**Background**

We are a small machine builder supplying bottlers of household and care products, one machine per order. Many still pack small round bottles into cartons by hand. We need a case packing machine that takes upright bottles from their filling line and packs them, with one operator placing empty cartons and removing full ones. We expect to build 40 a year. Every customer has their own bottle and carton, so a new size must not need new tooling.

**Goals**

- Pack 30 bottles, six by five, at 6 cartons a minute or more.
- Reference bottle: 50 mm diameter, 125 mm high, cap 46 mm, 220 g. It survives an upright fall of 450 mm.
- Reference carton: 330 x 260 x 145 mm outside, 3 mm board, open flaps 140 mm high. Rate carton handling for 15 kg.
- Hold at least 300 bottles in waiting, to bridge short gaps in supply.
- Leave room for one empty and one full carton to wait.
- Manufacturing cost below 12,000 euros, bought parts included.

**Constraints**

- Bottles arrive at 1,290 mm above the floor; cartons are handled at 600 mm.
- Within 5.0 m long, 1.7 m wide and 1.8 m high; at most 500 kg empty.
- Supply: 380 V three-phase with neutral, about 1 kW; compressed air at 0.6 MPa.
- Indoor hall, 10 to 30 °C, two shifts. Bottles may be wet, and the machine is wiped down.
- Parts that wear must be replaceable with hand tools.
- Moving parts must leave finger gaps to ISO 13854 or be out of reach. One stop button must halt all motion.

The designer's answer:

**Getting bottles down 690 mm**

The two given heights settle the layout. Bottles arrive at 1,290 mm, and the floor of a carton on the rollers lies at 603 mm, so every pack descends 687 mm. A gripper head on a plain vertical slide would need that stroke above the bottle tops: 1,290 + 125 + 687 = 2,102 mm, over the 1.8 m limit. So the bottles fall. A fall of 687 mm is more than they survive, so I raise the carton 300 mm to meet them. That leaves 387 mm, and it brings the open flaps 88 mm up round the outside of a funnel, where they cannot catch a bottle.

The carton table runs across the bed. Laid in line, a 1,500 mm table centred under the pack would end 5.0 m from the bed's tail, and a third of it would run into the pedestal. Crosswise it takes an empty, a filling and a full carton. A second waiting carton would add 330 mm and break the 1.7 m width.

**Bed and queue**

The lanes run 2,870 mm. At 50 mm a bottle that is 57 in each of six lanes, or 342. Lane pitch is 54 mm: with 2 mm plates a 50 mm bottle has 52 mm, and six lanes make 324 mm, the carton's inside length.

Bottles stand still while the conveyor runs on beneath them, so I use five bought acetal flat-top chains instead of one wide belt, which would need tracking. With 90 kg of bottles and friction of 0.25 both above and below the chains, the pull is about 490 N. At 72 mm radius that is 35 N m; the 0.55 kW worm gearmotor gives 70 N m at 35 rpm. Its roller chain pulls 70 / 0.035 = 2,000 N, so a tube stiffens the cabinet floor in that chain's plane. The return run hangs over carriers with 45 mm of sag, which keeps it tight enough; slots at the tail axle take up wear.

The chains slide on snap-on HDPE strips. A 3.7 m strip grows about 15 mm over 20 K, so each lies against a stop at the drive end and has 15 mm free at the tail.

The bed sides are folded 3 mm stainless channels, about 40 kg the pair. Plain 10 mm plates would weigh 100 kg and use up the mass limit. Each side is spliced from 2,833 and 1,232 mm lengths, which a common 3 m press brake can fold.

Bottles jam where a crowd becomes six files. Five divider noses therefore shake ±5 mm at 1.5 Hz. At 10 N a nose that takes 50 N x 5 mm = 0.25 N m; the 60 W gearmotor gives 4.5 N m.

**Holding and releasing thirty bottles**

At the sprockets a dead plate takes over. Its bevelled nose lies 26 mm beyond the shaft axis, about a bottle's radius, so a bottle is over it before it can tip.

In the head each row stands on the edge of a 2 mm strip. One plate drawn out lengthwise would need 250 mm of stroke and drop the rows one after another. The strips move only 27 mm sideways, half a lane, and end up under the lane plates; 52 mm then opens beneath every bottle at once. Friction is about 20 N under the bottles, and at most about 150 N while the queue still bears on the strips; a 32 mm cylinder gives 410 N. Below, fingers and funnel walls of 0.3 mm spring strip keep the bottles upright. The funnel's mouth has 10 mm to spare on each side of the carton.

A sponge-faced beam first holds the queue by its caps. The queue pushes with about 0.25 x 900 = 225 N. Two 25 mm cylinders press with 480 N; with 0.5 at the pad and 0.2 under the bottles they hold 336 N. The pad's grip on wet caps needs a test.

Two rows of flags ride on the caps and a third is pushed by the leading bottles. One light beam across each row shows whether all six lanes are filled.

**Lift and rollers**

The platform weighs 300 N and the rated carton 150 N; a 63 mm cylinder pulls up with 1,680 N. When the pack lands, about 4 J remain in pack and platform together, which the spare force absorbs in some 3 mm. A 40 mm cylinder would sink five times as far. Rubber-padded bars between the rollers take the blow under the carton's floor. If a carton jams under the head, 1,680 N at 365 mm loads each pair of guide bushings, 305 mm apart, with 2,000 N. That is 1,000 N a bushing, rated at 4,000 N.

The lift is never driven down. It sinks by weight against back pressure and closes with about 150 N under the reference pack, or 230 N at the rated 15 kg. Where they close on fixed parts, arms and platform keep 25 mm.

Each of three roller zones has one 24 V motor roller. Its 1.5 N m gives 79 N at the carton, which needs under 10 N to roll.

**Making forty a year**

Forty machines, each for its own bottle, pay for no moulds or dies. Sheet is laser-cut and folded; rods, tubes and spacers are sawn, faced and tapped. Lane plates hang on rods between spacers, so another bottle means new cutting files and lengths. The cost aim puts most of the pedestal and the bed's legs in coated mild steel; stainless goes where bottles drip. Chains, rollers, bearings, cylinders and controls are bought.

The agitator's lead runs inside the near frame, and the platform's tubes and leads hang in loops long enough for its stroke. The pedestal is built first, with lift, motor and controls; then the bed goes on and the chains are joined. The head is stacked on a bench, set in level, dowelled and bolted. Lanes, agitator and table follow. The lift hangs from a plate screwed to the cabinet roof from below, so once its arms and the roller chain are off, it comes out at the back with the bed in place.

**Check against the brief**

- Rate: carton off 0.6 s, rollers 2.8, lift 1.1, release and fall 0.9, down 1.1, stop 0.3, feed 1.6. That is 8.4 s, or 7 a minute: met by calculation, to be tested. It depends on the operator, since the rollers wait until the full carton is gone.
- Pack of 30: met, six lanes by five. Fall: met, 387 mm of the 450 mm allowed. Landing on wet board: to be tested.
- Carton handling, 15 kg: met by calculation for lifting, 1,680 N against 450 N, and rolling, 79 N against 10 N. A 15 kg pack would land with about 19 J left and sink the platform some 15 mm; that is to be tested.
- Queue: met, 342 against 300. Waiting cartons: met, one each side.
- Working heights, 1,290 and 600 mm: met.
- Size: met, 4,518 x 1,500 x 1,635 mm over guards, buttons and screws, within 5.0 x 1.7 x 1.8 m.
- Mass: my budget was 385 kg; the pieces add up to about 441 kg. Under 500 kg, to be weighed; the missing guards must fit in the 59 kg left.
- Supply: belt about 280 W, agitator 100 W, the 24 V supply 370 W with all rollers starting; 750 W in all. Met by calculation. All cylinders are sized at 0.6 MPa: met.
- Temperature: met for strip growth, with 25 mm beyond the free 15 mm before a strip touches the tail wheels. Two shifts: not shown; wear life and the heat in the closed control cabinet must be worked out before release. Wet: drip trays lie under the chains, but the pedestal's arm slots and the chain slot in its roof are open. They need brush strips and a raised lip, not in the model yet; to be tested.
- Wear parts: to be tested. Wear strips and bushes snap in, but pressed bearings need a hand puller, and the riding strips are one welded frame, for which the head must be opened.
- New sizes without tooling: met.
- Stop button: it cuts belt, agitator, rollers and air; to be tested.
- Finger gaps: missed in the head, at the carton stop and at the agitator's drive. The lift keeps 25 mm, and so does the brake's beam over its cylinders, but the brake's pad closes on the caps from 14 mm, the strip frame closes on its buffers, and the head's front is open. Below it, the rising carton's rim stops only 50 mm short of the funnel's thin steel edges: room for a finger, but not for a hand. It needs an enclosure or light curtain before delivery, which must also keep hands out of the lift's path from the table up to the funnel, and will add cost and mass. Under the rollers, the carton stop's end plate closes to 2 mm from its cylinder with 180 N, within reach from below the table; that needs a cover. So do the agitator's eccentric and link, which run open about 2 and 14 mm above the motor plate. The model has none of these guards yet.
- Cost: not costed; a parts list with prices, guards included, must be held against the 12,000 euros before release. Coated steel, tool-free processes and bought drives serve it.

design.py (build123d, millimetres) builds the pieces and their assembly, and ends with product, the parts list, where each made piece names the folder of its shop programs. Its other words: bodies: what moves as one, the first standing still; joins: how the copies of a body hold; joints: a tree, each at 0 in the pose drawn; stops: copies that meet at the end of a range; loops: pins that close a linkage; couples: gears, screws, belts and cables; cables: drawn only; order: each copy with the way it comes from, and how far; show: about six seconds of the product at work; limbs: a latch, tab or flap that bends as part of its piece; carries: the load of its use; yearly: how many are made in a year; spec: the ratings, loads, sizes and flows of such a product; drives: what moves each axis; tools: tool points with their payload; tolerances: datums, sizes and fits that matter, by piece. Part 1 of 5:

FILE: design.py
"""Six-lane drop-type bottle case packer: chain bed, agitator, lane brake, strip head, carton lift and roller table."""

from math import acos, asin, atan2, cos, degrees, hypot, radians, sin, tan

from build123d import *


# X runs with the bottles from the cabinet's head-end face, Y across the bed, Z up.
# Heights count from three levels: the bottles' running face, the cabinet's floor and the rollers' axes.
BELT_LEVEL, CABINET_LEVEL, ROLLER_LEVEL = 1290, 384, 581

# ---- The pack
LANES, ROWS, QUEUE = 6, 5, 22
BOTTLE_D, BOTTLE_H, CAP_D, CAP_H = 50, 125, 46, 20
LANE_PITCH, PLATE_T = 54, 2
GRID_X = 265
LANE_Y = [(k - (LANES - 1) / 2) * LANE_PITCH for k in range(LANES)]
PLATE_Y = [(k - LANES / 2) * LANE_PITCH for k in range(LANES + 1)]
GRID_FRONT = GRID_X + ROWS * BOTTLE_D / 2
CARTON_W, CARTON_L, CARTON_H, CARTON_T, FLAP = 260, 330, 145, 3, 140
FULL_CARTON_AT, EMPTY_CARTON_Y = (250, -535), 505
FINGER_ROOM = 25  # ISO 13854: what the lift and the brake leave open beside fixed pieces

# ---- Bed
BED_HALF, FRAME_T, FLANGE, FRAME_TOP, FRAME_LOW = 250, 3, 32, -5, -160
BED_IN = BED_HALF - FRAME_T
TAIL_X, SPLICE_X, NOSE_X = -3990, -2758, 75
UPPER_ROW, LOWER_ROW = -32, -133
SPACER_D, SPACER_X = 20, (-3820, -1898, -1040, -222)
SPLICE_SPACER_X, SPLICE_TAIL_X, SPLICE_SIZE = -2705, -2810, (140, 141)
SPLICE_NUT_SPOTS = [(SPLICE_TAIL_X, UPPER_ROW), (SPLICE_TAIL_X, LOWER_ROW), (SPLICE_SPACER_X, (UPPER_ROW + LOWER_ROW) / 2)]
SPLICE_SPACER_SPOTS = [(SPLICE_SPACER_X, UPPER_ROW), (SPLICE_SPACER_X, LOWER_ROW)]
FLANGE_BOLT_Y = 230
RETURN_D, CARRIER_D, CARRIER_L, CHAIN_SAG = 32, 80, 430, 45
CHAINS, CHAIN_W, CHAIN_STEP, CHAIN_PITCH, CHAIN_T = 5, 82.6, 85, 38.1, 4  # series 820 flat-top chain
HINGE_W, HINGE_H, TRACK_W = 42, 9, 44.5  # the 820 chain's hinge, and the track that guides it
CHAIN_Y = [(k - (CHAINS - 1) / 2) * CHAIN_STEP for k in range(CHAINS)]
RAIL_X, RAIL_D, RAIL_WALL, WEAR_W, WEAR_GROWTH, BARB = (-3835, -135), 12, 1.5, 17, 15, 0.4
RAIL_Y = [y + s * (TRACK_W + WEAR_W) / 2 for y in CHAIN_Y for s in (-1, 1)]
RAIL_Z = UPPER_ROW + (SPACER_D + RAIL_D) / 2
EDGE_X, EDGE_L, EDGE_W, EDGE_T = (-2968, -1017), 1942, 36, 10
EDGE_SCREWS, EDGE_PLAY = [450 * k for k in range(-2, 3)], 8
EDGE_SCREW_X = [middle + u for middle in EDGE_X for u in EDGE_SCREWS]
LEAD_X, LEAD_RUN_Z, LEAD_TIE_X = -2820, -58, [-2600 + 380 * k for k in range(5)]
LEAD_EXIT_X, LEAD_HOLE = -842, 12
TAIL_PIN_X, TAIL_PIN_D, TAIL_PIN_H = -3955, 12, 150
DRIVE_X, IDLER_X, WRAP_R = -60, -3905, 72
SHAFT_Z = -WRAP_R
SHAFT_D, SHAFT_HALF, KEY_W, KEY_H, KEY_DEPTH, KEY_Y = 30, 292, 8, 7, 4, (-218, 236)  # key to DIN 6885
WHEEL_W, HUB_D, HUB_W = 60, 60, 15
BEARING_BOLTS, BEARING_FOOT, COLLAR_SCREW_AT = 117, 13, 33  # UCFL206
TAIL_TUBE_D, TAIL_TUBE_HALF, TAKE_UP = 50, 215, 20
ROLLER_CHAIN_Y, SPROCKET_R, CHAIN_WAY_X = 228, 35, (-165, -45)  # 08B, 17 teeth
TRAY_X, TRAY_L, TRAY_W, TRAY_T, TRAY_LIP, TRAY_SCREW_STEP = (-3303, -2393, -1344), 904, 480, 1, 10, 820
TRAY_SCREW_X = [x for middle in TRAY_X for x in (middle - TRAY_SCREW_STEP / 2, middle + TRAY_SCREW_STEP / 2)]
TAIL_GUARD_END, TAIL_GUARD_SCREW_X = -3759, (-3970, -3885)
LEG_GUARD_X, LEG_GUARD_SCREW_X = (-1937, -1800), -1815
DRIVE_GUARD_X, DRIVE_GUARD_SCREW_X = (-888, -784), (-874, -800)
TIGHT = 0.02  # interference of a bearing's ring in or on its seat
TIE_MOUNT_X, TIE_MOUNT_Z = [-1695 + 150 * k for k in range(6)], -138

# ---- Legs
TUBE, TUBE_WALL, LEG_Y, LEG_X = 40, 2, 228, (-3810, -1885)
LEG_END, BRACE_Z, FOOT_PLATE_T, LEG_PLATE_T, LEG_BOLTS = 120, 450, 15, 6, 76
BED_UNDERSIDE = BELT_LEVEL + FRAME_LOW

# ---- Bridges, lane plates and flags
POST_W, POST_T, POST_LOW, POST_BOLT_Z = 50, 12, -140, (-112, UPPER_ROW)
AGITATOR_POST_X, BRIDGE_POST_X, FLAG_POST_X, GATE_POST_X = (-3310, -2855), -2535, (-1740, -985), (-272, 50)
BRIDGE_ROD_Z, FLAG_HANGER, GATE_ROD_Z, POST_CROWN = 240, (-8, 222), 187, 18
CARRIER_X, CARRIER_Z = (AGITATOR_POST_X[0], BRIDGE_POST_X, *FLAG_POST_X, GATE_POST_X[0]), POST_BOLT_Z[0]
HANGERS = [(BRIDGE_POST_X, BRIDGE_ROD_Z), *((x + FLAG_HANGER[0], FLAG_HANGER[1]) for x in FLAG_POST_X), *((x, GATE_ROD_Z) for x in GATE_POST_X)]
HANGER_D, LANE_SPACER_D, SLIP = 12, 25, 0.3
STACK_DRAW = 2  # a rod is so much shorter than its stack of plates and spacers, which its two bolts clamp
PLATE_LOW, PLATE_TOP, LANE_PLATE_X, EAR_W = 4, 102, (-2800, 72), 36
WALL_FLANGE, STAY_W, STAY_T, STAY_LOW, STAY_STUD_Z = 18, 30, 8, 10, 40
STAY_OUT = PLATE_Y[-1] + PLATE_T / 2 + STAY_T
GUIDE_X, GUIDE_STUD_Z, GUIDE_STUD_L = (-3610, -2802), 60, 120
FLAG_T, FLAG_ROD_D, FLAG_SPACER_D, FLAG_SPACER_L = 6, 10, 16, 46.5
FLAG_PIVOT, FLAG_BEAM, FLAG_HANG = (38, 180), (38, 226), 22
BEAM_D = 2  # a laser's spot: the flag's edge passes it by 3.9 each way
FLAG_SOLE, FLAG_TOE, FLAG_TOE_R = -18, 175, 6
FLAG_REST = (FLAG_PIVOT[0] + 30 * cos(radians(FLAG_HANG)) + (FLAG_SOLE - FLAG_ROD_D / 2) * sin(radians(FLAG_HANG)),
             FLAG_PIVOT[1] - 30 * sin(radians(FLAG_HANG)) + (FLAG_SOLE - FLAG_ROD_D / 2) * cos(radians(FLAG_HANG)))
FLAG_RIDE = degrees(asin((FLAG_PIVOT[1] - BOTTLE_H - FLAG_TOE_R) / hypot(FLAG_TOE, FLAG_SOLE + FLAG_TOE_R)) + atan2(FLAG_SOLE + FLAG_TOE_R, FLAG_TOE))

# ---- Agitator
AGITATOR_TOP, BAR_H, BAR_SCREW_STEP = 310, 60, 36
BAR_Z = AGITATOR_TOP - BAR_H / 2
BAR_IN = BED_HALF - POST_T
SLIDE_D, SLEEVE_D, SLEEVE_BORE, SLEEVE_L, BUSH_L, BUSH_FLANGE, EYE_R = 16, 25, 20, 327, 20, 3, 20
AGITATOR_SLIDE_X, BLADE_X, BLADE_TOP = (-3130, -2920), (-3190, -2825), BOTTLE_H + 10
BUSH_BARB, BARB_L = SLEEVE_BORE + 0.7, 3
MOTOR_AT, MOTOR_SQUARE, MOTOR_BOLTS, MOTOR_OFFSET, MOTOR_PLATE_T = (-3215, -190), 90, 73.5, 18, 6
CRANK_X, THROW, LINK_Z, LINK_T, PILLAR_Y = MOTOR_AT[0] - MOTOR_OFFSET, 5, AGITATOR_TOP + 20, 8, 27
GUIDE_Y = PLATE_Y[-1] + THROW  # the outer lanes keep their width at full throw
LINK_L = hypot(PILLAR_Y - MOTOR_AT[1], THROW)
CARRIAGE_Z, CARRIAGE_T = BAR_Z + SLEEVE_D / 2, 6
MOTOR_PLATE_SCREWS = [(-3280, -BED_HALF + POST_T / 2), (-3150, -BED_HALF + POST_T / 2), (AGITATOR_POST_X[0], -150)]

# ---- Head
HEAD_IN, SIDE_T, BLOCK, BLOCK_Z = 185, 12, 50, (-150, -15)
HEAD_OUT = HEAD_IN + SIDE_T
ARM_TIP, ARM_TOP, ARM_LOW, HEAD_LOW, HEAD_TOP = 495, -24, -98, -155, 200
HEAD_HANGERS, HEAD_POST_W, HEAD_TIE = [(142, 180), (262, 180)], 45, (475, -82)
HEAD_REAR, GUARD_SCREW_Z = NOSE_X - BLOCK - 5, (-145, -45)
DOWEL_D, DOWEL_L, HEAD_DOWELS = 6, 20, [(63, -52), (37, -128)]
DEAD_X, DEAD_T, DEAD_DROP, DEAD_SCREW_X = (-34, 136), 5, 0.7, (32, 62)
DEAD_LAND, DEAD_BEVEL = 0.6, 20  # the nose stays 1.1 outside the R74.2 that the edges of the chains' plates sweep
DEAD_SEAT, DEAD_HALF = -DEAD_T - DEAD_DROP, BED_HALF - FLANGE - 2  # no finger passes between it and the frames
STRIP_SLIDE_X, STRIP_SLIDE_Z, STRIP_SHIFT, BUFFER_T = (96, 460), -42, LANE_PITCH / 2, 5
SHIFT_X, SHIFT_BAR_Y, SHIFT_BAR_T, SHIFT_BODY, SHIFT_BOLTS = 200, -148, 8, (44, 64.5), 34
END_FLAG_PIVOT, END_FLAG_BEAM = (418, 82), (423, 10)
FUNNEL_LOW, FUNNEL_T, GRID_ROD_HALF, GRID_ROD_Z, BAND_HALF = -195, 1.5, 140, -84, 12
FINGER_T, FINGER_W, FINGER_KNEE, FINGER_LEAN = 0.3, 20, -18, 6
# The funnel's four walls are springs that lean in like the fingers: its mouth enters between the flaps with 10 to spare a side, and the pack spreads it
SPRING_T, SIDE_LEAF_HALF, END_LEAF_HALF, END_LEAF_X = 0.3, (123.5, 115), (160, 150), 126.5  # halves: at the knee, at the mouth
FUNNEL_Y = PLATE_Y[-1] - FINGER_T + SPRING_T
FUNNEL_END_X, FUNNEL_END_T, LEAF_SCREW_X, LEAF_SCREW_Y = (129, 152), 3, 141, [LANE_Y[k] for k in (0, 2, 3, 5)]
END_LEAF_Z = GRID_ROD_Z - BAND_HALF - FUNNEL_END_T
COLUMN, COLUMN_TOP, COLUMN_BOLT_Z = 40, 59, -125
BRAKE_X, BRAKE_Y = STRIP_SLIDE_X[0], HEAD_OUT + COLUMN / 2
BRAKE_BODY, BRAKE_BOLTS, BRAKE_STROKE, BEAM_T, PAD_T = 51, 28, 20, 20, 20
BEAM_Z = COLUMN_TOP + BRAKE_BODY + 4 + FINGER_ROOM + BRAKE_STROKE  # over the heads of the cylinders' M4 screws

# ---- Pedestal
CABINET_X, SEAM_X, DECK_T, PANEL_T = -780, -243, 4, 2
CABINET_H = BED_UNDERSIDE - DECK_T - CABINET_LEVEL
PEDESTAL_POST_X = -PANEL_T - TUBE / 2
PARTITION_Y, DOOR_DEPTH = -10, 15
GASKET_W, GASKET_T, GASKET_SQUEEZE, JAMBS = 10, 6, 2, (30, 16, 20)  # hinge side, lock side, top and bottom
JAMB_Y = -BED_HALF + DOOR_DEPTH + GASKET_T - GASKET_SQUEEZE
ROOF_STUD_X = (-740, -340, PEDESTAL_POST_X)
COVER_SCREW_Z, BACK_SCREW_X, BACK_SCREW_Z = (36, 380, 706), (-762, PEDESTAL_POST_X), (50, 394, 720)
HINGE_AT, HINGE_Z, HINGE_D, HINGE_L, LEAF_T = (CABINET_X - 8, -BED_HALF + 21), (130, 610), 12, 40, 3
HINGE_SCREWS = {way: [(-way * 12, way * z) for z in (10, 30)] for way in (-1, 1)}
LOCK_AT, LOCK_DEPTH, CAM_T, CAM_REACH = (-290, 400), BED_HALF + JAMB_Y + PANEL_T, 3, 40
DOOR_BUTTONS = [(x, z) for z in (594, 494) for x in (-562, -452)]
BUTTON_HOLE = 22.5  # IEC 60947-5-1
AIR_UNIT_AT, AIR_UNIT_SCREWS = (-205, 420), [(25, 30), (75, 30)]
MANIFOLD_AT, LIFT_VALVE_AT, JUNCTION_AT, CARTON_EYE_AT, WALL_UNIT_SCREWS = (-175, 660), (-175, 528), (-30, 565), (0, 306), 56
GLAND_SPOTS = [(-130, 330), (-185, 690), (-145, 690), (-105, 690)]
ISOLATOR_AT, EARTH_AT, DOOR_EARTH_AT = (-130, 510), (-763, 420), (-715, 330)
GROMMET_HOLE, AIR_GROMMET = 32, (-62, 350)
WALL_GROMMETS = [(-190, 450), (-190, 578), (-190, 120), (190, 120), (-55, 665)]
PARTITION_GROMMETS = [(-130, 30), (-130, 215), (-85, 215)]
PANEL_X, PANEL_Z, BOSS_L = (-750, -275), (30, 712), 10
PANEL_FACE = PARTITION_Y - 2 * PANEL_T - BOSS_L
PANEL_SCREWS = [(x, z) for x in (PANEL_X[0] + 15, PANEL_X[1] - 15) for z in (PANEL_Z[0] + 15, PANEL_Z[1] - 15)]
PANEL_MID, DIN_L, DIN_Z, DUCT_Z, DUCT_SLOT, DIN_SCREWS = sum(PANEL_X) / 2, 440, (620, 400, 140), (510, 280), 25, 410
GEAR_AT, GEAR_AXIS, GEAR_FEET, GEAR_SHAFT_D = (-400, 152), 60, (80, 70), 25  # size 50 worm reducer

# ---- Carton lift and roller table
LIFT_STROKE = 300  # takes the flaps 88 up round the funnel
LIFT_PLATE_X, LIFT_PLATE_T, LIFT_PLATE_Z, LIFT_PLATE_HALF = -48, 10, (6, 377), 175
LIFT_SHAFT_D, LIFT_SHAFT_Y, BUSHING_RISE, BUSHING_Z, BUSHING_BOLTS = 20, 140, 21, (40, 345), 40  # self-aligning bushings in SC20 blocks
LIFT_SHAFT_X = LIFT_PLATE_X - LIFT_PLATE_T - BUSHING_RISE
LIFT_CYLINDER_X, LIFT_BODY, LIFT_BOLTS, LIFT_FOOT_Z, LIFT_FOOT_T = -100, (75, LIFT_STROKE + 96), 56, LIFT_PLATE_Z[0], 10
TOP_PLATE_X, TOP_PLATE_HALF, TOP_PLATE_T, TOP_PLATE_SCREWS = (-145, -55), 160, 10, [(x, y) for x in (-130, -68) for y in (-85, 85)]
LIFT_H = CABINET_H - TOP_PLATE_T
LIFT_ROD_L = LIFT_H - 32 - LIFT_STROKE - LIFT_FOOT_Z - LIFT_FOOT_T
LIFT_TOP_BOLTS = [*((LIFT_SHAFT_X, s * LIFT_SHAFT_Y) for s in (-1, 1)), *((LIFT_CYLINDER_X + a * LIFT_BOLTS / 2, b * LIFT_BOLTS / 2) for a in (-1, 1) for b in (-1, 1))]
ROLLER_D, ROLLER_PITCH, AXLE_D, ZONE, LIFT_ZONE = 38, 65, 12, 8, 7
TABLE_W, TABLE_HALF, TABLE_RAIL, TABLE_RAIL_Z = 490, 750, (20, 40), -6
TABLE_TUBE, TABLE_FOOT, TABLE_TIE_Z, TABLE_BOLT_Z = 30, (16, 10), 250, -11
TABLE_MID, TABLE_X, LIFT_X = TABLE_W / 2, (TABLE_RAIL[0], TABLE_W - TABLE_RAIL[0]), (78, 433)  # the axles' ends
MOTOR_ROLLER, MOTOR_X = 3, (LIFT_X[0], TABLE_X[1])  # which roller of each zone holds the motor, and the ends of those in the table
STUB_L, STUB_FLATS, BRACKET_W, BRACKET_T, BRACKET_LEAD_X = 16, 10, 50, 3, 45  # a motor roller's hollow M12 x 1 stub
RAIL_LOW, RAIL_TOP = TABLE_RAIL_Z - TABLE_RAIL[1] / 2, TABLE_RAIL_Z + TABLE_RAIL[1] / 2
RAIL_UNDERSIDE = ROLLER_LEVEL + RAIL_LOW
LIFT_ROLLER_Y = [(k - (LIFT_ZONE - 1) / 2) * ROLLER_PITCH for k in range(LIFT_ZONE)]
INFEED_ROLLER_Y = [LIFT_ROLLER_Y[-1] + (k + 1) * ROLLER_PITCH for k in range(ZONE)]
OUTFEED_ROLLER_Y = [-y for y in reversed(INFEED_ROLLER_Y)]
TABLE_MOTOR_Y = [OUTFEED_ROLLER_Y[MOTOR_ROLLER], INFEED_ROLLER_Y[MOTOR_ROLLER]]
GROOVE_X, ROUND_BELT_D = (105, 125), 5
ZONE_EYE_X, ZONE_EYE_Y, STRAP_W = 170, (-10.5 * ROLLER_PITCH, 5.5 * ROLLER_PITCH), 30  # under the front edge of a carton that waits
PLATFORM_HALF, PLATFORM_T, PLATFORM_Z = 215, 6, (-41, 16)
LIFT_ARM_Y, LIFT_ARM_T, LIFT_ARM_SCREW_Z = 1.5 * ROLLER_PITCH, 10, (53, 86, 119)
LIFT_ARM_LOW, LIFT_ARM_TOP = RAIL_TOP + FINGER_ROOM + 1, 132
LANDING_BAR, LANDING_PAD_T, LANDING_TOP, LANDING_TIE, LANDING_TIE_X = (20, 40), 6, ROLLER_D / 2 - 1.5, (6, 25), (160, 370)
LANDING_Y, LANDING_SEAT = [(k - 1.5) * ROLLER_PITCH for k in range(4)], LANDING_TOP - LANDING_PAD_T - LANDING_BAR[1]
STOP_Y, STOP_BODY, STOP_TOP, STOP_STROKE, STOP_BOLTS, STOP_PLATE_SCREWS = -159, (54, 21, 98), -33, 40, 47, 34  # TN16
STOP_BOLT_Z = STOP_TOP - 45
CARTON_GUIDE_GAP, CARTON_GUIDE_Z, CARTON_GUIDE_T, CARTON_GUIDE_FLARE = CARTON_W + 2, (22, 42), 5, (15, 95)
FENCE_X, FENCE_Y, FENCE_Z, FENCE_T = GRID_X - CARTON_W / 2 - 3, (262, 722), (23, 40), 1.5
FENCE_SCREW_Y = (4.5 * ROLLER_PITCH, 10.5 * ROLLER_PITCH)
BOX_X, BOX_Y, BOX_H, BOX_T, LID_T, BOX_SCREW_DROP = (390, TABLE_W), (-515, -255), 80, 1.5, 3, 20
BOX_BUTTON_Y, BOX_BUTTON_DROP = (-440, -392, -344, -292), 45

# ---- Fasteners: clearance hole, tap drill and pitch
CLEAR = {4: 4.5, 5: 5.5, 6: 6.6, 8: 9, 10: 11, 12: 13.5, 14: 15.5, 16: 17.5}
PITCH = {4: 0.7, 5: 0.8, 6: 1, 8: 1.25, 10: 1.5, 12: 1.75, 16: 2}
TAP_DRILL = {4: 3.3, 5: 4.2, 6: 5, 8: 6.8, 10: 8.5, 12: 10.2, 16: 14}
HEXAGON = {5: (8, 3.5, 4.7), 8: (13, 5.3, 6.8), 10: (16, 6.4, 8.4), 12: (18, 7.5, 10.8), 14: (21, 8.8, 12.8), 16: (24, 10, 14.8)}  # flats, head, nut
WASHER_T = 1.6  # ISO 7089 M8
WELD_NUT = {4: (9, 3.5), 14: (22, 11)}  # flats, height
CAP_HEAD = {4: (7, 3), 5: (8.5, 4), 6: (10, 5), 8: (13, 6)}  # head, key
BUTTON_HEAD = {4: (7.6, 2.2, 2.5), 5: (9.5, 2.75, 3), 6: (10.5, 3.3, 4), 8: (14, 4.4, 5)}  # head, height, key
SUNK_HEAD = {5: 11.2, 8: 17.92}  # ISO 10642

UP, DOWN, NEAR, FAR, FORE, AFT = (0, 0, 1), (0, 0, -1), (0, -1, 0), (0, 1, 0), (1, 0, 0), (-1, 0, 0)
SIDES = (-1, 1)
STANDING = (Align.CENTER, Align.CENTER, Align.MIN)


# ======== Features that many pieces share


def seat(x, y, z, way):
    """A place whose z axis points that way."""
    return Location(Plane((x, y, z), x_dir=FAR if way[0] else FORE, z_dir=way))


def block(xs, ys, zs, mode=Mode.ADD):
    with Locations((min(xs), min(ys), min(zs))):
        Box(abs(xs[1] - xs[0]), abs(ys[1] - ys[0]), abs(zs[1] - zs[0]), align=Align.MIN, mode=mode)


def bosses(d, length, way, *starts, mode=Mode.ADD):
    with Locations(*(seat(*p, way) for p in starts)):
        Cylinder(d / 2, length, align=STANDING, mode=mode)


def holes(d, depth, way, *starts):
    bosses(d, depth, way, *starts, mode=Mode.SUBTRACT)


def tapped(m, depth, way, *starts):
    """Blind threads, drilled three pitches deeper."""
    holes(m, depth, way, *starts)
    holes(TAP_DRILL[m], depth + round(3 * PITCH[m]), way, *starts)


def pierce(d, *spots):
    """Round holes in the sketch at hand."""
    with Locations(*spots):
        Circle(d / 2, mode=Mode.SUBTRACT)


def outline(*corners, mode=Mode.ADD):
    turn = sum(a[0] * b[1] - a[1] * b[0] for a, b in zip(corners, corners[1:] + corners[:1]))
    Polygon(*(corners if turn > 0 else corners[::-1]), align=None, mode=mode)


def field(us, vs, radius=0, mode=Mode.ADD):
    """A rectangle between two pairs of limits in the sketch at hand."""
    with Locations((sum(us) / 2, sum(vs) / 2)):
        if radius:
            RectangleRounded(abs(us[1] - us[0]), abs(vs[1] - vs[0]), radius, mode=mode)
        else:
            Rectangle(abs(us[1] - us[0]), abs(vs[1] - vs[0]), mode=mode)


def folded(plane, t, *corners, radius=None):
    """The section of a bent sheet along its middle line; the inside radius is one thickness."""
    with BuildSketch(plane) as section:
        with BuildLine():
            FilletPolyline(*corners, radius=(radius or t) + t / 2)
        trace(line_width=t)
    return section.sketch


def square(step, u=0, v=0):
    return [(u + a * step / 2, v + b * step / 2) for a in SIDES for b in SIDES]


def pair(step, middle=0):
    return middle - step / 2, middle + step / 2


def make_tube(w, h, length):
    with BuildPart() as tube:
        with BuildSketch():
            RectangleRounded(w, h, 2 * TUBE_WALL)
            RectangleRounded(w - 2 * TUBE_WALL, h - 2 * TUBE_WALL, TUBE_WALL, mode=Mode.SUBTRACT)
        extrude(amount=length)
    return tube.part


def make_rod(d, length, m, depth=20):
    """A rod about its middle, tapped at both ends."""
    with BuildPart() as rod:
        Cylinder(d / 2, length)
        chamfer(rod.edges().filter_by(GeomType.CIRCLE), 0.5)
        tapped(m, depth, DOWN, (0, 0, length / 2))
        tapped(m, depth, UP, (0, 0, -length / 2))
    return rod.part


def make_spacer(d, bore, length):
    with BuildPart() as spacer:
        Cylinder(d / 2, length)
        chamfer(spacer.edges().filter_by(GeomType.CIRCLE), 0.5)
        Hole(bore / 2)
    return spacer.part


# ======== Bed


def make_frame(x0, x1, side):
    """A channel with its outer face on y = 0. Each length takes the holes that fall on it."""
    inward, mid = -side, FRAME_T / 2
    post_x = (*AGITATOR_POST_X, BRIDGE_POST_X, *FLAG_POST_X, *GATE_POST_X)
    web = [*((x, z) for x in SPACER_X for z in (UPPER_ROW, LOWER_ROW)), *SPLICE_NUT_SPOTS, *SPLICE_SPACER_SPOTS, *((x, z) for x in post_x for z in POST_BOLT_Z)]
    foot = [*(x for leg in LEG_X for x in pair(LEG_BOLTS, leg)), *ROOF_STUD_X]
    flange_y = inward * (BED_HALF - FLANGE_BOLT_Y)
    with BuildPart() as frame:
        extrude(folded(Plane.YZ, FRAME_T, (inward * FLANGE, FRAME_TOP - mid), (inward * mid, FRAME_TOP - mid), (inward * mid, FRAME_LOW + mid), (inward * FLANGE, FRAME_LOW + mid)), amount=x1 - x0, dir=FORE)
        holes(CLEAR[8], FRAME_T, (0, inward, 0), *((x - x0, 0, z) for x, z in web if x0 < x < x1))
        holes(CLEAR[8], FRAME_T, UP, *((x - x0, flange_y, FRAME_LOW) for x in foot if x0 < x < x1))
        holes(5, FRAME_T, DOWN, *((x - x0, flange_y, FRAME_TOP) for x in EDGE_SCREW_X if x0 < x < x1))
        holes(5, FRAME_T, UP, *((x - x0, flange_y, FRAME_LOW) for x in (*TRAY_SCREW_X, *TAIL_GUARD_SCREW_X, LEG_GUARD_SCREW_X, *DRIVE_GUARD_SCREW_X) if x0 < x < x1))
        if x0 < IDLER_X:
            with BuildSketch(Plane.XZ):
                with Locations((IDLER_X - x0, SHAFT_Z)):
                    SlotCenterToCenter(TAKE_UP, CLEAR[8])
            extrude(amount=FRAME_T, both=True, mode=Mode.SUBTRACT)
            if side < 0:
                holes(CLEAR[8], FRAME_T, DOWN, (TAIL_PIN_X - x0, flange_y, FRAME_TOP))
                holes(LEAD_HOLE, FRAME_T, DOWN, (LEAD_X - x0, flange_y, FRAME_TOP))  # for the agitator's lead
        else:
            holes(SHAFT_D + 6, FRAME_T, (0, inward, 0), (DRIVE_X - x0, 0, SHAFT_Z))
            holes(CLEAR[14], FRAME_T, (0, inward, 0), *((x - x0, 0, SHAFT_Z) for x in pair(BEARING_BOLTS, DRIVE_X)))
            holes(DOWEL_D, FRAME_T, (0, inward, 0), *((x - x0, 0, z) for x, z in HEAD_DOWELS))
            if side > 0:  # way for the drive chain, in the flange only
                block([x - x0 for x in CHAIN_WAY_X], (inward * 4 * FRAME_T, inward * FLANGE), (FRAME_LOW, FRAME_LOW + FRAME_T), Mode.SUBTRACT)
            else:
                holes(LEAD_HOLE, FRAME_T, UP, (LEAD_EXIT_X - x0, flange_y, FRAME_LOW))
    return frame.part


def make_near_main_frame():
    return make_frame(SPLICE_X, NOSE_X, -1)


def make_far_main_frame():
    return make_frame(SPLICE_X, NOSE_X, 1)


def make_near_tail_frame():
    return make_frame(TAIL_X, SPLICE_X, -1)


def make_far_tail_frame():
    return make_frame(TAIL_X, SPLICE_X, 1)


def make_splice_plate():
    with BuildPart() as plate:
        with BuildSketch(Plane.XZ):
            field(pair(SPLICE_SIZE[0]), pair(SPLICE_SIZE[1], (FRAME_TOP + FRAME_LOW) / 2), 3)
            pierce(CLEAR[8], *((x - SPLICE_X, z) for x, z in SPLICE_NUT_SPOTS + SPLICE_SPACER_SPOTS))
        extrude(amount=FRAME_T / 2, both=True)
    return plate.part


def make_bed_spacer():
    return make_rod(SPACER_D, 2 * BED_IN, 8)


def make_return_roller():
    return make_spacer(RETURN_D, SPACER_D + 0.5, 2 * BED_IN - 1.8)  # the acetal grows by 1.1 in 20 K


def make_chain_rail():
    with BuildPart() as rail:
        bosses(RAIL_D, RAIL_X[1] - RAIL_X[0], FORE, (0, 0, 0))
        holes(RAIL_D - 2 * RAIL_WALL, RAIL_X[1] - RAIL_X[0], FORE, (0, 0, 0))
    return rail.part


def make_wear_strip():
    """A cap that snaps over the round chain rail. It lies against the rail stop, and grows toward the tail when warm."""
    mouth = RAIL_D / 2 - BARB
    with BuildPart() as strip:
        with BuildSketch(Plane.YZ):
            field(pair(WEAR_W), (-4.5, -CHAIN_T - RAIL_Z))
            pierce(RAIL_D, (0, 0))
            outline((-mouth, 0), (-mouth, -3), (-mouth - 0.8, -4.5), (mouth + 0.8, -4.5), (mouth, -3), (mouth, 0), mode=Mode.SUBTRACT)
        extrude(amount=RAIL_X[1] - RAIL_X[0] - WEAR_GROWTH)
    return strip.part


def make_rail_stop():
    """Ties the rails' ends, and keeps the chains from dragging the wear strips into the sprockets."""
    with BuildPart() as stop:
        block((0, 5), pair(2 * RAIL_Y[-1] + WEAR_W), (-9, 1))
    return stop.part


def make_edge_strip():
    """The chains' side guide, about its middle screw; the others are set just snug, so that it slides in its slots as it warms."""
    outside = FLANGE_BOLT_Y - BED_HALF
    with BuildPart() as strip:
        with BuildSketch():
            field(pair(EDGE_L), (outside, outside + EDGE_W))
            pierce(CLEAR[5], (0, 0))
            with Locations(*((x, 0) for x in EDGE_SCREWS if x)):
                SlotCenterToCenter(EDGE_PLAY, CLEAR[5], mode=Mode.SUBTRACT)
        extrude(amount=EDGE_T)
    return strip.part


def make_lead_edge_strip():
    with BuildPart() as strip:
        add(make_edge_strip())
        holes(17, EDGE_T, UP, (LEAD_X - EDGE_X[0], 0, 0))  # for the grommet of the agitator's lead
    return strip.part


def leg_notches(x):
    """Narrows a guard to a tongue that slides in between the top plates of a leg frame."""
    for s in SIDES:
        block(pair(LEG_BOLTS + 36, x), (s * (LEG_Y - TUBE / 2 - 1), s * BED_HALF), (FRAME_LOW - PANEL_T, FRAME_LOW), Mode.SUBTRACT)


def make_tail_guard():
    """Shuts the bed's end, and its underside as far as the first tray."""
    x, z = TAIL_X - 1.5 * PANEL_T, FRAME_LOW - PANEL_T / 2
    with BuildPart() as guard:
        extrude(folded(Plane.XZ, PANEL_T, (x, FRAME_TOP - 5), (x, z), (TAIL_GUARD_END, z)), amount=BED_HALF - 2, both=True)
        leg_notches(LEG_X[0])
        holes(CLEAR[5], PANEL_T, DOWN, *((u, s * FLANGE_BOLT_Y, FRAME_LOW) for u in TAIL_GUARD_SCREW_X for s in SIDES))
    return guard.part


def make_leg_guard():
    """Shuts the bed's underside between two trays, at the middle legs."""
    with BuildPart() as guard:
        with BuildSketch(Plane.XY.offset(FRAME_LOW)):
            field(LEG_GUARD_X, pair(TRAY_W), 3)
            pierce(CLEAR[5], *((LEG_GUARD_SCREW_X, s * FLANGE_BOLT_Y) for s in SIDES))
        extrude(amount=-PANEL_T)
        leg_notches(LEG_X[1])
    return guard.part


def make_drive_guard():
    """Shuts the bed's underside between the last tray and the cabinet, where an arm would reach the drive sprockets."""
    with BuildPart() as guard:
        with BuildSketch():
            field(DRIVE_GUARD_X, pair(TRAY_W), 3)
            pierce(CLEAR[5], *((x, s * FLANGE_BOLT_Y) for x in DRIVE_GUARD_SCREW_X for s in SIDES))
            field(pair(LEAD_HOLE + 6, LEAD_EXIT_X), (-BED_HALF, LEAD_HOLE / 2 + 3 - FLANGE_BOLT_Y), mode=Mode.SUBTRACT)
        extrude(amount=-PANEL_T)
    return guard.part


def make_drip_tray():
    """Screwed under the frames' lower flanges; it also keeps hands off the chains' return run."""
    x, mid = (TRAY_L - TRAY_T) / 2, TRAY_T / 2
    with BuildPart() as tray:
        extrude(folded(Plane.XZ, TRAY_T, (-x, TRAY_LIP), (-x, mid), (x, mid), (x, TRAY_LIP)), amount=BED_HALF - FLANGE - 3, both=True)
        block(pair(TRAY_L - 10), pair(TRAY_W), (0, TRAY_T))
        holes(CLEAR[5], TRAY_T, UP, *((u, s * FLANGE_BOLT_Y, 0) for u in pair(TRAY_SCREW_STEP) for s in SIDES))
    return tray.part


def make_tail_pin():
    with BuildPart() as pin:
        Cylinder(TAIL_PIN_D / 2, TAIL_PIN_H, align=STANDING)
        chamfer(pin.edges().sort_by(Axis.Z)[-1], 1)
        bosses(6.2, 2, DOWN, (0, 0, 0))
        bosses(8, 10, DOWN, (0, 0, -2))
        chamfer(pin.edges().sort_by(Axis.Z)[0], 0.9)
    return pin.part


def make_drive_shaft():
    with BuildPart() as shaft:
        Cylinder(SHAFT_D / 2, 2 * SHAFT_HALF)
        chamfer(shaft.edges().filter_by(GeomType.CIRCLE), 1)
        with BuildSketch(Plane.YZ.offset(SHAFT_D / 2 - KEY_DEPTH)):
            with Locations((0, sum(KEY_Y) / 2)):
                SlotOverall(KEY_Y[1] - KEY_Y[0], KEY_W, rotation=90)
        extrude(amount=KEY_DEPTH, mode=Mode.SUBTRACT)
    return shaft.part


def make_tail_axle():
    with BuildPart() as axle:
        Cylinder((20 + TIGHT / 2) / 2, 2 * BED_IN)  # seats for 6004 bearings
        chamfer(axle.edges().filter_by(GeomType.CIRCLE), 0.5)
        Cylinder(12.5, 2 * (TAIL_TUBE_HALF - 12))
        for s in SIDES:
            tapped(8, 20, (0, 0, -s), (0, 0, s * BED_IN))
    return axle.part


def make_tail_tube():
    with BuildPart() as tube:
        Cylinder(TAIL_TUBE_D / 2, 2 * TAIL_TUBE_HALF)
        for s in SIDES:
            holes(42 - TIGHT, 12, (0, 0, -s), (0, 0, s * TAIL_TUBE_HALF))  # seats for 6004 bearings
        chamfer(tube.edges().filter_by(GeomType.CIRCLE).filter_by(lambda e: abs(e.center().Z) > TAIL_TUBE_HALF - 1), 0.5)
        Hole(19)
    return tube.part


def make_tail_wheel():
    """The chain's plates run on the rims, its hinges in the groove."""
    rim, groove, bore = WRAP_R - CHAIN_T, WRAP_R - CHAIN_T - HINGE_H, (TAIL_TUBE_D + 0.2) / 2
    with BuildPart() as wheel:
        with BuildSketch(Plane.XZ):
            field((bore, rim), pair(WHEEL_W))
            field((groove, rim), pair(HINGE_W + 2), mode=Mode.SUBTRACT)
        revolve(axis=Axis.Z)
        holes(8, rim, FORE, (0, 0, 0))  # for the set screw
    return wheel.part


def make_leg():
    return make_tube(TUBE, TUBE, BED_UNDERSIDE - LEG_PLATE_T - LEG_END - FOOT_PLATE_T)


def make_cross_tube():
    return make_tube(TUBE, TUBE, 2 * LEG_Y - TUBE)


def make_leg_plate():
    with BuildPart() as plate:
        with BuildSketch():
            RectangleRounded(LEG_BOLTS + 30, 2 * (BED_HALF - FLANGE_BOLT_Y), 4)
            pierce(CLEAR[8], *((x, 0) for x in pair(LEG_BOLTS)))
        extrude(amount=LEG_PLATE_T)
    return plate.part


def make_foot_plate():
    with BuildPart() as plate:
        with BuildSketch():
            RectangleRounded(TUBE, TUBE, 2 * TUBE_WALL)
        extrude(amount=FOOT_PLATE_T)
        Hole(16 / 2)
    return plate.part


# ======== Bridges, lane plates and flags


def make_post(top, *more):
    """A flat bar on the bed's side; more: (diameter, height) of its upper holes."""
    with BuildPart() as post:
        block(pair(POST_W), pair(POST_T), (POST_LOW, top))
        for d, z in (*((CLEAR[8], z) for z in POST_BOLT_Z), *more):
            holes(d, POST_T, FAR, (0, -POST_T / 2, z))
    return post.part


def make_agitator_post():
    return make_post(AGITATOR_TOP, (CLEAR[10], GUIDE_STUD_Z), *((CLEAR[6], z) for z in pair(BAR_SCREW_STEP, BAR_Z)))


def make_bridge_post():
    return make_post(BRIDGE_ROD_Z + POST_CROWN, (CLEAR[8], BRIDGE_ROD_Z))


def make_gate_post():
    return make_post(GATE_ROD_Z + POST_CROWN, (CLEAR[8], GATE_ROD_Z))


def make_flag_post():
    """A post with a bracket for the flags' two rods and their light beam."""
    half, top = POST_W / 2, FLAG_HANGER[1] + POST_CROWN
    with BuildPart() as post:
        with BuildSketch(Plane.XZ) as shape:
            outline((-half, POST_LOW), (half, POST_LOW), (half, 120), (76, 134), (76, 165), (115, 165), (115, 200), (62, top), (-half, top))
            fillet(shape.vertices(), 4)
            pierce(CLEAR[8], *((0, z) for z in POST_BOLT_Z), FLAG_HANGER)
            pierce(CLEAR[6], FLAG_PIVOT, FLAG_REST)
            pierce(12, FLAG_BEAM)  # M12 x 1 for the sensor or its reflector
        extrude(amount=POST_T / 2, both=True)
    return post.part


def make_hanger_rod():
    return make_rod(HANGER_D, 2 * BED_HALF - STACK_DRAW, 8)


def make_lane_spacer():
    return make_spacer(LANE_SPACER_D, HANGER_D + 0.5, LANE_PITCH - PLATE_T)


def make_bridge_spacer():
    return make_spacer(LANE_SPACER_D, HANGER_D + 0.5, BED_HALF - STAY_OUT)


def make_lane_plate():
    """A divider that hangs by five ears, clear of the chains."""
    x0, x1 = LANE_PLATE_X
    with BuildPart() as plate:
        with BuildSketch(Plane.XZ) as shape:
            field((x0, x1), (PLATE_LOW, PLATE_TOP))
            for x, z in HANGERS:
                outline((x - EAR_W / 2 - 12, PLATE_TOP), (min(x + EAR_W / 2 + 12, x1), PLATE_TOP), (min(x + EAR_W / 2, x1), z + 16), (x - EAR_W / 2, z + 16))
            fillet(shape.vertices().filter_by(lambda v: abs(v.Y - PLATE_TOP) > 1 or v.X < x1 - 1), 4)
            pierce(HANGER_D + SLIP, *HANGERS)
        extrude(amount=PLATE_T / 2, both=True)
    return plate.part


def make_lane_wall(side):
    """An outer lane plate. The queue pushes it from one side only, so its foot is folded outward."""
    (x0, x1), foot = LANE_PLATE_X, PLATE_LOW + PLATE_T / 2
    with BuildPart() as wall:
        add(make_lane_plate())
        block(LANE_PLATE_X, pair(PLATE_T), (PLATE_LOW, WALL_FLANGE), Mode.SUBTRACT)
        extrude(folded(Plane.YZ.offset(x0), PLATE_T, (0, WALL_FLANGE), (0, foot), (side * WALL_FLANGE, foot)), amount=x1 - x0, dir=FORE)
        holes(5, PLATE_T, FAR, *((x, -PLATE_T / 2, STAY_STUD_Z) for x, z in HANGERS))  # for flush clinch studs
    return wall.part


def make_near_lane_wall():
    return make_lane_wall(-1)


def make_far_lane_wall():
    return make_lane_wall(1)


def make_stay(rod_z):
    """A flat bar that hangs on a hanger rod and backs the lane wall down to its foot."""
    with BuildPart() as stay:
        block(pair(STAY_W), pair(STAY_T), (STAY_LOW, rod_z + 16))
        holes(HANGER_D + 0.5, STAY_T, FAR, (0, -STAY_T / 2, rod_z))
        holes(CLEAR[6], STAY_T, FAR, (0, -STAY_T / 2, STAY_STUD_Z))
    return stay.part


def make_bridge_stay():
    return make_stay(BRIDGE_ROD_Z)


def make_flag_stay():
    return make_stay(FLAG_HANGER[1])


def make_gate_stay():
    return make_stay(GATE_ROD_Z)


def make_infeed_guide():
    """A channel about its middle height, with its flanges outward."""
    z = (PLATE_TOP - PLATE_LOW - PLATE_T) / 2
    with BuildPart() as guide:
        extrude(folded(Plane.YZ, PLATE_T, (WALL_FLANGE, z), (0, z), (0, -z), (WALL_FLANGE, -z)), amount=GUIDE_X[1] - GUIDE_X[0], dir=FORE)
    return guide.part


def make_guide_stay():
    """Lies between the guide's flanges, and spreads the hold of a stud over its height."""
    with BuildPart() as stay:
        block(pair(STAY_W), pair(STAY_T), (STAY_LOW, PLATE_TOP + PLATE_LOW - STAY_LOW))
        holes(CLEAR[10], STAY_T, FAR, (0, -STAY_T / 2, GUIDE_STUD_Z))
    return stay.part


def make_flag_rod():
    return make_rod(FLAG_ROD_D, 2 * BED_HALF, 6, 16)


def make_flag_spacer():
    return make_spacer(FLAG_SPACER_D, FLAG_ROD_D + 0.5, FLAG_SPACER_L)


def make_flag_end_spacer():
    return make_spacer(FLAG_SPACER_D, FLAG_ROD_D + 0.5, BED_HALF - LANE_Y[-1] - FLAG_T / 2 - 0.5)


def make_lane_flag():
    """The toe rides on the caps; the horn then leaves the light beam, whose middle its edge passes at half the swing."""
    lean = radians(FLAG_HANG + FLAG_RIDE) / 2
    horn = [(-r * sin(lean), r * cos(lean)) for r in (34, 55)]
    with BuildPart() as flag:
        with BuildSketch(Plane.XZ) as shape:
            outline((-10, FLAG_SOLE), (FLAG_TOE, FLAG_SOLE), (FLAG_TOE, FLAG_SOLE + 2 * FLAG_TOE_R), (12, 17), *horn, (-32, 45))
            fillet(shape.vertices().filter_by(lambda v: v.X < FLAG_TOE - 1), 3)
            with Locations((FLAG_TOE, FLAG_SOLE + FLAG_TOE_R)):
                Circle(FLAG_TOE_R)
            pierce(FLAG_ROD_D + SLIP, (0, 0))
        extrude(amount=FLAG_T / 2, both=True)
    return flag.part


# ======== Agitator


def make_agitator_side_bar():
    x0 = AGITATOR_POST_X[0]
    with BuildPart() as bar:
        block((-POST_W / 2, AGITATOR_POST_X[1] - x0 + POST_W / 2), pair(POST_T), pair(BAR_H))
        holes(CLEAR[6], POST_T, FAR, *((x - x0, -POST_T / 2, z) for x in AGITATOR_POST_X for z in pair(BAR_SCREW_STEP)))
        holes(CLEAR[8], POST_T, FAR, *((x - x0, -POST_T / 2, 0) for x in AGITATOR_SLIDE_X))
        tapped(5, 12, DOWN, *((x - x0, 0, BAR_H / 2) for x, y in MOTOR_PLATE_SCREWS[:2]))
    return bar.part


def make_agitator_cross_bar():
    with BuildPart() as bar:
        block(pair(POST_T), pair(2 * BAR_IN), pair(BAR_H))
        for s in SIDES:
            tapped(6, 14, (0, -s, 0), *((0, s * BAR_IN, z) for z in pair(BAR_SCREW_STEP)))
        tapped(5, 12, DOWN, (0, MOTOR_PLATE_SCREWS[2][1], BAR_H / 2))
    return bar.part


def make_motor_plate():
    x, y = MOTOR_AT
    with BuildPart() as plate:
        with BuildSketch():
            field((AGITATOR_POST_X[0] - x - 12, 78), (-BED_HALF - POST_T / 2 - y, 54), 5)
            pierce(CLEAR[5], *((u - x, v - y) for u, v in MOTOR_PLATE_SCREWS))
            pierce(CLEAR[6], *square(MOTOR_BOLTS))
            pierce(34.5, (-MOTOR_OFFSET, 0))  # for the gear head's 34 spigot
        extrude(amount=MOTOR_PLATE_T)
    return plate.part


def make_agitator_rod():
    return make_rod(SLIDE_D, 2 * BAR_IN, 8)


def make_slide_sleeve():
    with BuildPart() as sleeve:
        Cylinder(SLEEVE_D / 2, SLEEVE_L)
        Hole((SLEEVE_BORE - 1) / 2)
        for s in SIDES:
            holes(SLEEVE_BORE, BUSH_L + 1, (0, 0, -s), (0, 0, s * SLEEVE_L / 2))
            holes(SLEEVE_BORE + 1, BARB_L + 1.2, (0, 0, s), (0, 0, s * (SLEEVE_L / 2 - BUSH_L - 1)))  # for the bush's barb
        chamfer(sleeve.edges().filter_by(GeomType.CIRCLE).filter_by(lambda e: abs(e.center().Z) > SLEEVE_L / 2 - 1), 0.5)
    return sleeve.part


def make_slide_bush():
    with BuildPart() as bush:
        bosses(SLEEVE_BORE + 0.08, BUSH_L, DOWN, (0, 0, 0))
        bosses(BUSH_BARB, BARB_L, UP, (0, 0, -BUSH_L))
        chamfer(bush.edges().sort_by(Axis.Z)[0], 0.8)
        bosses(SLEEVE_D - 1, BUSH_FLANGE, UP, (0, 0, 0))
        Hole((SLIDE_D + 0.2) / 2)
    return bush.part


def make_agitator_blade():
    """A divider's moving nose, welded on both sleeves and both webs: 10 N bend it by 0.3 at the tip."""
    x0 = AGITATOR_SLIDE_X[0]
    eyes = [(x - x0, BAR_Z) for x in AGITATOR_SLIDE_X]
    with BuildPart() as blade:
        with BuildSketch(Plane.XZ):
            field([x - x0 for x in BLADE_X], (PLATE_LOW, BLADE_TOP), 12)
            for x, z in eyes:
                field(pair(2 * EYE_R, x), (BLADE_TOP, z))
            with Locations(*eyes):
                Circle(EYE_R)
            pierce(SLEEVE_D + SLIP, *eyes)
        extrude(amount=PLATE_T / 2, both=True)
    return blade.part


def make_blade_web():
    """Ties the ears of all five blades, down to just above the caps."""
    with BuildPart() as web:
        with BuildSketch(Plane.YZ):
            field(pair(2 * PLATE_Y[-2] + 8), (BLADE_TOP + 1, BAR_Z - 5), 2)
        extrude(amount=PLATE_T / 2, both=True)
    return web.part


def make_carriage_plate():
    with BuildPart() as plate:
        with BuildSketch():
            field((-18, AGITATOR_SLIDE_X[1] - CRANK_X + 15), pair(30), 4)
            pierce(CLEAR[8], (0, 0))
        extrude(amount=CARRIAGE_T)
    return plate.part


def make_link_pillar():
    """Carries the link's small bearing, whose inner ring a through bolt clamps."""
    with BuildPart() as pillar:
        height = LINK_Z - CARRIAGE_Z - CARRIAGE_T
        Cylinder(10, height - 4, align=STANDING)
        Cylinder(6, height, align=STANDING)
        Hole(8.2 / 2)
    return pillar.part


def make_eccentric():
    """The sheave lies on the origin, the motor shaft's bore beside it."""
    with BuildPart() as eccentric:
        bosses(25 + TIGHT / 2, 7, UP, (0, 0, 0))  # seat for a 6805 bearing
        chamfer(eccentric.edges().sort_by(Axis.Z)[-1], 0.5)
        bosses(28, 12, DOWN, (0, 0, 0))
        holes(12, 19, UP, (-THROW, 0, -12))
        holes(6, 14 + THROW, AFT, (14, 0, -6))
    return eccentric.part


def make_agitator_link():
    with BuildPart() as link:
        with BuildSketch() as shape:
            Circle(25)
            with Locations((0, LINK_L)):
                Circle(17)
            field(pair(20), (0, LINK_L))
            fillet(shape.vertices().filter_by(lambda v: abs(abs(v.X) - 10) < 0.01), 10)
            pierce(37 - TIGHT, (0, 0))  # seat for a 6805 bearing
            pierce(22 - TIGHT / 2, (0, LINK_L))  # seat for a 608 bearing
        extrude(amount=LINK_T)
    return link.part


# ======== Head


def make_head_side():
    """Arm, two hanger posts and flag post in one plate. Both sides are alike, so the strip cylinder fits either."""
    (a0, a1), (b0, b1) = (pair(HEAD_POST_W, x) for x, z in HEAD_HANGERS)
    c0, c1 = pair(40, END_FLAG_PIVOT[0] - 2)
    crown = END_FLAG_PIVOT[1] + 16
    with BuildPart() as side:
        with BuildSketch(Plane.XZ) as shape:
            outline((HEAD_REAR, HEAD_LOW), (140, HEAD_LOW), (190, -120), (280, ARM_LOW), (ARM_TIP, ARM_LOW), (ARM_TIP, ARM_TOP), (c1, ARM_TOP), (c1, crown), (c0, crown), (c0, ARM_TOP),
                    (b1, ARM_TOP), (b1, HEAD_TOP), (b0, HEAD_TOP), (b0, -13), (a1, -13), (a1, HEAD_TOP), (a0, HEAD_TOP), (a0, DEAD_SEAT), (HEAD_REAR, DEAD_SEAT))
            fillet(shape.vertices(), 4)
            pierce(CLEAR[8], *HEAD_HANGERS, HEAD_TIE, *((x, STRIP_SLIDE_Z) for x in STRIP_SLIDE_X))
            pierce(CLEAR[6], END_FLAG_PIVOT, *((x, GRID_ROD_Z) for x in pair(2 * GRID_ROD_HALF, GRID_X)))
            pierce(8, *((GATE_POST_X[1], z) for z in POST_BOLT_Z), (BRAKE_X, COLUMN_BOLT_Z))
            pierce(DOWEL_D, *HEAD_DOWELS)
            pierce(5, *square(SHIFT_BOLTS, SHIFT_X, STRIP_SLIDE_Z))
            pierce(18, (SHIFT_X, STRIP_SLIDE_Z))
            pierce(12, END_FLAG_BEAM)  # M12 x 1 for the sensor or its reflector
        extrude(amount=SIDE_T / 2, both=True)
        tapped(5, 13, DOWN, *((x, 0, DEAD_SEAT) for x in DEAD_SCREW_X))
        tapped(5, 10, FORE, *((HEAD_REAR, 0, z) for z in GUARD_SCREW_Z))
    return side.part


def make_nose_guard():
    """Shuts the drive sprockets off from the head."""
    with BuildPart() as guard:
        with BuildSketch(Plane.YZ):
            field(pair(2 * HEAD_OUT - 1), (FRAME_LOW + 3, -DEAD_T - 3), 3)
            pierce(CLEAR[5], *((s * (HEAD_IN + SIDE_T / 2), z) for s in SIDES for z in GUARD_SCREW_Z))
        extrude(amount=-PANEL_T)
    return guard.part

def make_head_block():
    with BuildPart() as spacer:
        block(pair(BLOCK), pair(BLOCK), BLOCK_Z)
        holes(CLEAR[8], BLOCK, FAR, *((0, -BLOCK / 2, z) for z in POST_BOLT_Z))
        holes(DOWEL_D, BLOCK, FAR, *((x - GATE_POST_X[1], -BLOCK / 2, z) for x, z in HEAD_DOWELS))
    return spacer.part


def make_dead_plate():
    """Lies a little below the chains. Its bevelled nose reaches under a bottle before that can tip over the sprocket."""
    wide, narrow = DEAD_HALF, HEAD_IN - 1
    with BuildPart() as plate:
        with BuildSketch():
            field((DEAD_X[0], NOSE_X - 1), pair(2 * wide), 3)
            field(DEAD_X, pair(2 * narrow), 3)
        extrude(amount=-DEAD_T)
        with BuildSketch(Plane.XZ):
            outline((DEAD_X[0], -DEAD_LAND), (DEAD_X[0], -DEAD_T), (DEAD_X[0] + (DEAD_T - DEAD_LAND) / tan(radians(DEAD_BEVEL)), -DEAD_T))
        extrude(amount=wide, both=True, mode=Mode.SUBTRACT)
        with Locations(*((x, s * (HEAD_IN + SIDE_T / 2)) for x in DEAD_SCREW_X for s in SIDES)):
            CounterSinkHole(CLEAR[5] / 2, SUNK_HEAD[5] / 2, counter_sink_angle=90)
    return plate.part


def make_head_plate():
    x0, x1, ear, top = LANE_PLATE_X[1] + 2, GRID_FRONT - 2, HEAD_HANGERS[0][0] - 20, HEAD_TOP - 4
    with BuildPart() as plate:
        with BuildSketch(Plane.XZ) as shape:
            outline((x0, PLATE_LOW), (x1, PLATE_LOW), (x1, PLATE_TOP - 8), (350, PLATE_TOP - 8), (280, top), (ear, top), (ear, PLATE_TOP), (x0, PLATE_TOP))
            fillet(shape.vertices(), 4)
            pierce(HANGER_D + SLIP, *HEAD_HANGERS)
        extrude(amount=PLATE_T / 2, both=True)
    return plate.part


def make_head_rod():
    return make_rod(HANGER_D, 2 * HEAD_IN - STACK_DRAW, 8)


def make_head_tie():
    """A bare rod that keeps the tips of the two arms apart."""
    return make_rod(HANGER_D, 2 * HEAD_IN, 8)


def make_head_spacer():
    return make_spacer(LANE_SPACER_D, HANGER_D + 0.5, HEAD_IN - PLATE_Y[-1] - PLATE_T / 2)


def make_strip_rod():
    return make_rod(SLIDE_D, 2 * HEAD_IN, 8)


def make_riding_strip():
    """A row of bottles stands on its edge, against the lug. As the strip shifts, the lug slides off the round bottle and so relieves the row."""
    rear, front = STRIP_SLIDE_X
    z, start = STRIP_SLIDE_Z, DEAD_X[1] + 1
    with BuildPart() as strip:
        with BuildSketch(Plane.XZ):
            outline((rear, z + EYE_R), (start, DEAD_SEAT - 3), (start, -DEAD_DROP - 1), (start + 5, 0), (GRID_FRONT, 0), (GRID_FRONT, 22), (GRID_FRONT + 12, 22), (GRID_FRONT + 12, -2), (front, z + EYE_R),
                    (front, z - EYE_R), (GRID_FRONT + 10, -26), (start + 13, -26), (rear, z - EYE_R))
            with Locations((rear, z), (front, z)):
                Circle(EYE_R)
            pierce(SLEEVE_D + SLIP, (rear, z), (front, z))
        extrude(amount=PLATE_T / 2, both=True)
    return strip.part


def make_shift_bar():
    rear, front = (x - SHIFT_X for x in STRIP_SLIDE_X)
    with BuildPart() as bar:
        with BuildSketch(Plane.XZ):
            with Locations(((rear + front) / 2, 0)):
                SlotCenterToCenter(front - rear, 2 * EYE_R + 2)
            pierce(SLEEVE_D + SLIP, (rear, 0), (front, 0))
            pierce(CLEAR[8], (0, 0))
        extrude(amount=-SHIFT_BAR_T)
    return bar.part


def make_buffer():
    with BuildPart() as buffer:
        Cylinder(14, BUFFER_T)
        Hole((SLIDE_D + 0.5) / 2)
    return buffer.part


def make_end_flag():
    """The leading bottle pushes the nose; the tail then leaves the light beam."""
    nose = GRID_FRONT - END_FLAG_PIVOT[0]
    with BuildPart() as flag:
        with BuildSketch(Plane.XZ) as shape:
            outline((nose, -30), (nose, -38), (14, -52), (27, -74), (44, -74), (54, -60), (11, 11), (-10, 11))
            fillet(shape.vertices(), 3)
            pierce(FLAG_ROD_D + SLIP, (0, 0))
        extrude(amount=FLAG_T / 2, both=True)
    return flag.part


def make_grid_rod():
    return make_rod(FLAG_ROD_D, 2 * HEAD_IN, 6, 16)


def make_funnel_side():
    """Backs the root of a side leaf, and carries the funnel's ends."""
    with BuildPart() as side:
        with BuildSketch(Plane.XZ):
            field(pair(2 * (GRID_ROD_HALF + BAND_HALF)), pair(2 * BAND_HALF))
            pierce(FLAG_ROD_D + SLIP, *((x, 0) for x in pair(2 * GRID_ROD_HALF)))
        extrude(amount=FUNNEL_T / 2, both=True)
    return side.part


def make_funnel_end():
    """A flat bar under both sides, to which an end leaf is screwed."""
    with BuildPart() as end:
        block(FUNNEL_END_X, pair(2 * (FUNNEL_Y + FUNNEL_T + 2)), (0, FUNNEL_END_T))
        holes(4, FUNNEL_END_T, UP, *((LEAF_SCREW_X, y, 0) for y in LEAF_SCREW_Y))
    return end.part


def make_end_leaf():
    """The funnel's front or rear wall, about the top of its flange."""
    (root, mouth), mid, tip = END_LEAF_HALF, SPRING_T / 2, FUNNEL_LOW - END_LEAF_Z
    knee = END_LEAF_X + mid
    with BuildPart() as leaf:
        extrude(folded(Plane.XZ, SPRING_T, (FUNNEL_END_X[1], -mid), (knee, -mid), (knee + tip * tan(radians(FINGER_LEAN)), tip), radius=4 * SPRING_T), amount=root, both=True)
        with BuildSketch(Plane.YZ):
            outline((-root, 0), (root, 0), (root, -8), (mouth, tip - 1), (-mouth, tip - 1), (-root, -8))
        extrude(amount=FUNNEL_END_X[1], mode=Mode.INTERSECT)
        holes(CLEAR[4], SPRING_T, DOWN, *((LEAF_SCREW_X, y, 0) for y in LEAF_SCREW_Y))
    return leaf.part


def make_grid_leaf(t):
    """A spring that hangs on the grid rods and leans into its lane; it narrows to pass between the end leaves."""
    (root, mouth), mid, tip = SIDE_LEAF_HALF, t / 2, FUNNEL_LOW - GRID_ROD_Z
    lean, waist = (FINGER_KNEE - tip) * tan(radians(FINGER_LEAN)), FINGER_KNEE - 4
    with BuildPart() as leaf:
        extrude(folded(Plane.YZ, t, (mid, BAND_HALF), (mid, FINGER_KNEE), (mid + lean, tip), radius=4 * t), amount=GRID_ROD_HALF + BAND_HALF, both=True)
        with BuildSketch(Plane.XZ):
            field(pair(2 * (GRID_ROD_HALF + BAND_HALF)), pair(2 * BAND_HALF))
            outline((-root, 0), (root, 0), (root, waist), (mouth, tip - 1), (-mouth, tip - 1), (-root, waist))
            pierce(FLAG_ROD_D + SLIP, *((x, 0) for x in pair(2 * GRID_ROD_HALF)))
        extrude(amount=BOTTLE_D, both=True, mode=Mode.INTERSECT)
    return leaf.part


def make_side_leaf():
    return make_grid_leaf(SPRING_T)


def make_finger_comb():
    """Two spring fingers a pocket; they face those across the lane, keep the bottle upright and lead it into the carton."""
    with BuildPart() as comb:
        add(make_grid_leaf(FINGER_T))
        for k in range(1 - ROWS, ROWS):
            block(pair(BOTTLE_D / 2 - FINGER_W, k * BOTTLE_D / 2), pair(BOTTLE_D), (FUNNEL_LOW - GRID_ROD_Z - 1, FINGER_KNEE - 8), Mode.SUBTRACT)
    return comb.part


def make_finger_spacer():
    return make_spacer(FLAG_SPACER_D, FLAG_ROD_D + 0.5, LANE_PITCH - 2 * FINGER_T)


def make_funnel_spacer():
    return make_spacer(FLAG_SPACER_D, FLAG_ROD_D + 0.5, HEAD_IN - FUNNEL_Y - FUNNEL_T)


def make_brake_column():
    with BuildPart() as column:
        block(pair(COLUMN), pair(COLUMN), (HEAD_LOW, COLUMN_TOP))
        holes(CLEAR[8], COLUMN, FAR, *((0, -COLUMN / 2, z) for z in (STRIP_SLIDE_Z, COLUMN_BOLT_Z)))
        tapped(4, 12, DOWN, *((u, u, COLUMN_TOP) for u in pair(BRAKE_BOLTS)))
    return column.part


def make_brake_beam():
    with BuildPart() as beam:
        block(pair(COLUMN), pair(2 * BRAKE_Y + COLUMN), (0, BEAM_T))
        holes(CLEAR[5], BEAM_T, UP, *((0, s * BRAKE_Y, 0) for s in SIDES))
    return beam.part


def make_brake_pad():
    """Firm sponge, which the caps press in by 5 to 6."""
    with BuildPart() as pad:
        with BuildSketch():
            RectangleRounded(COLUMN, 2 * PLATE_Y[-1], 3)
        extrude(amount=PAD_T)
    return pad.part
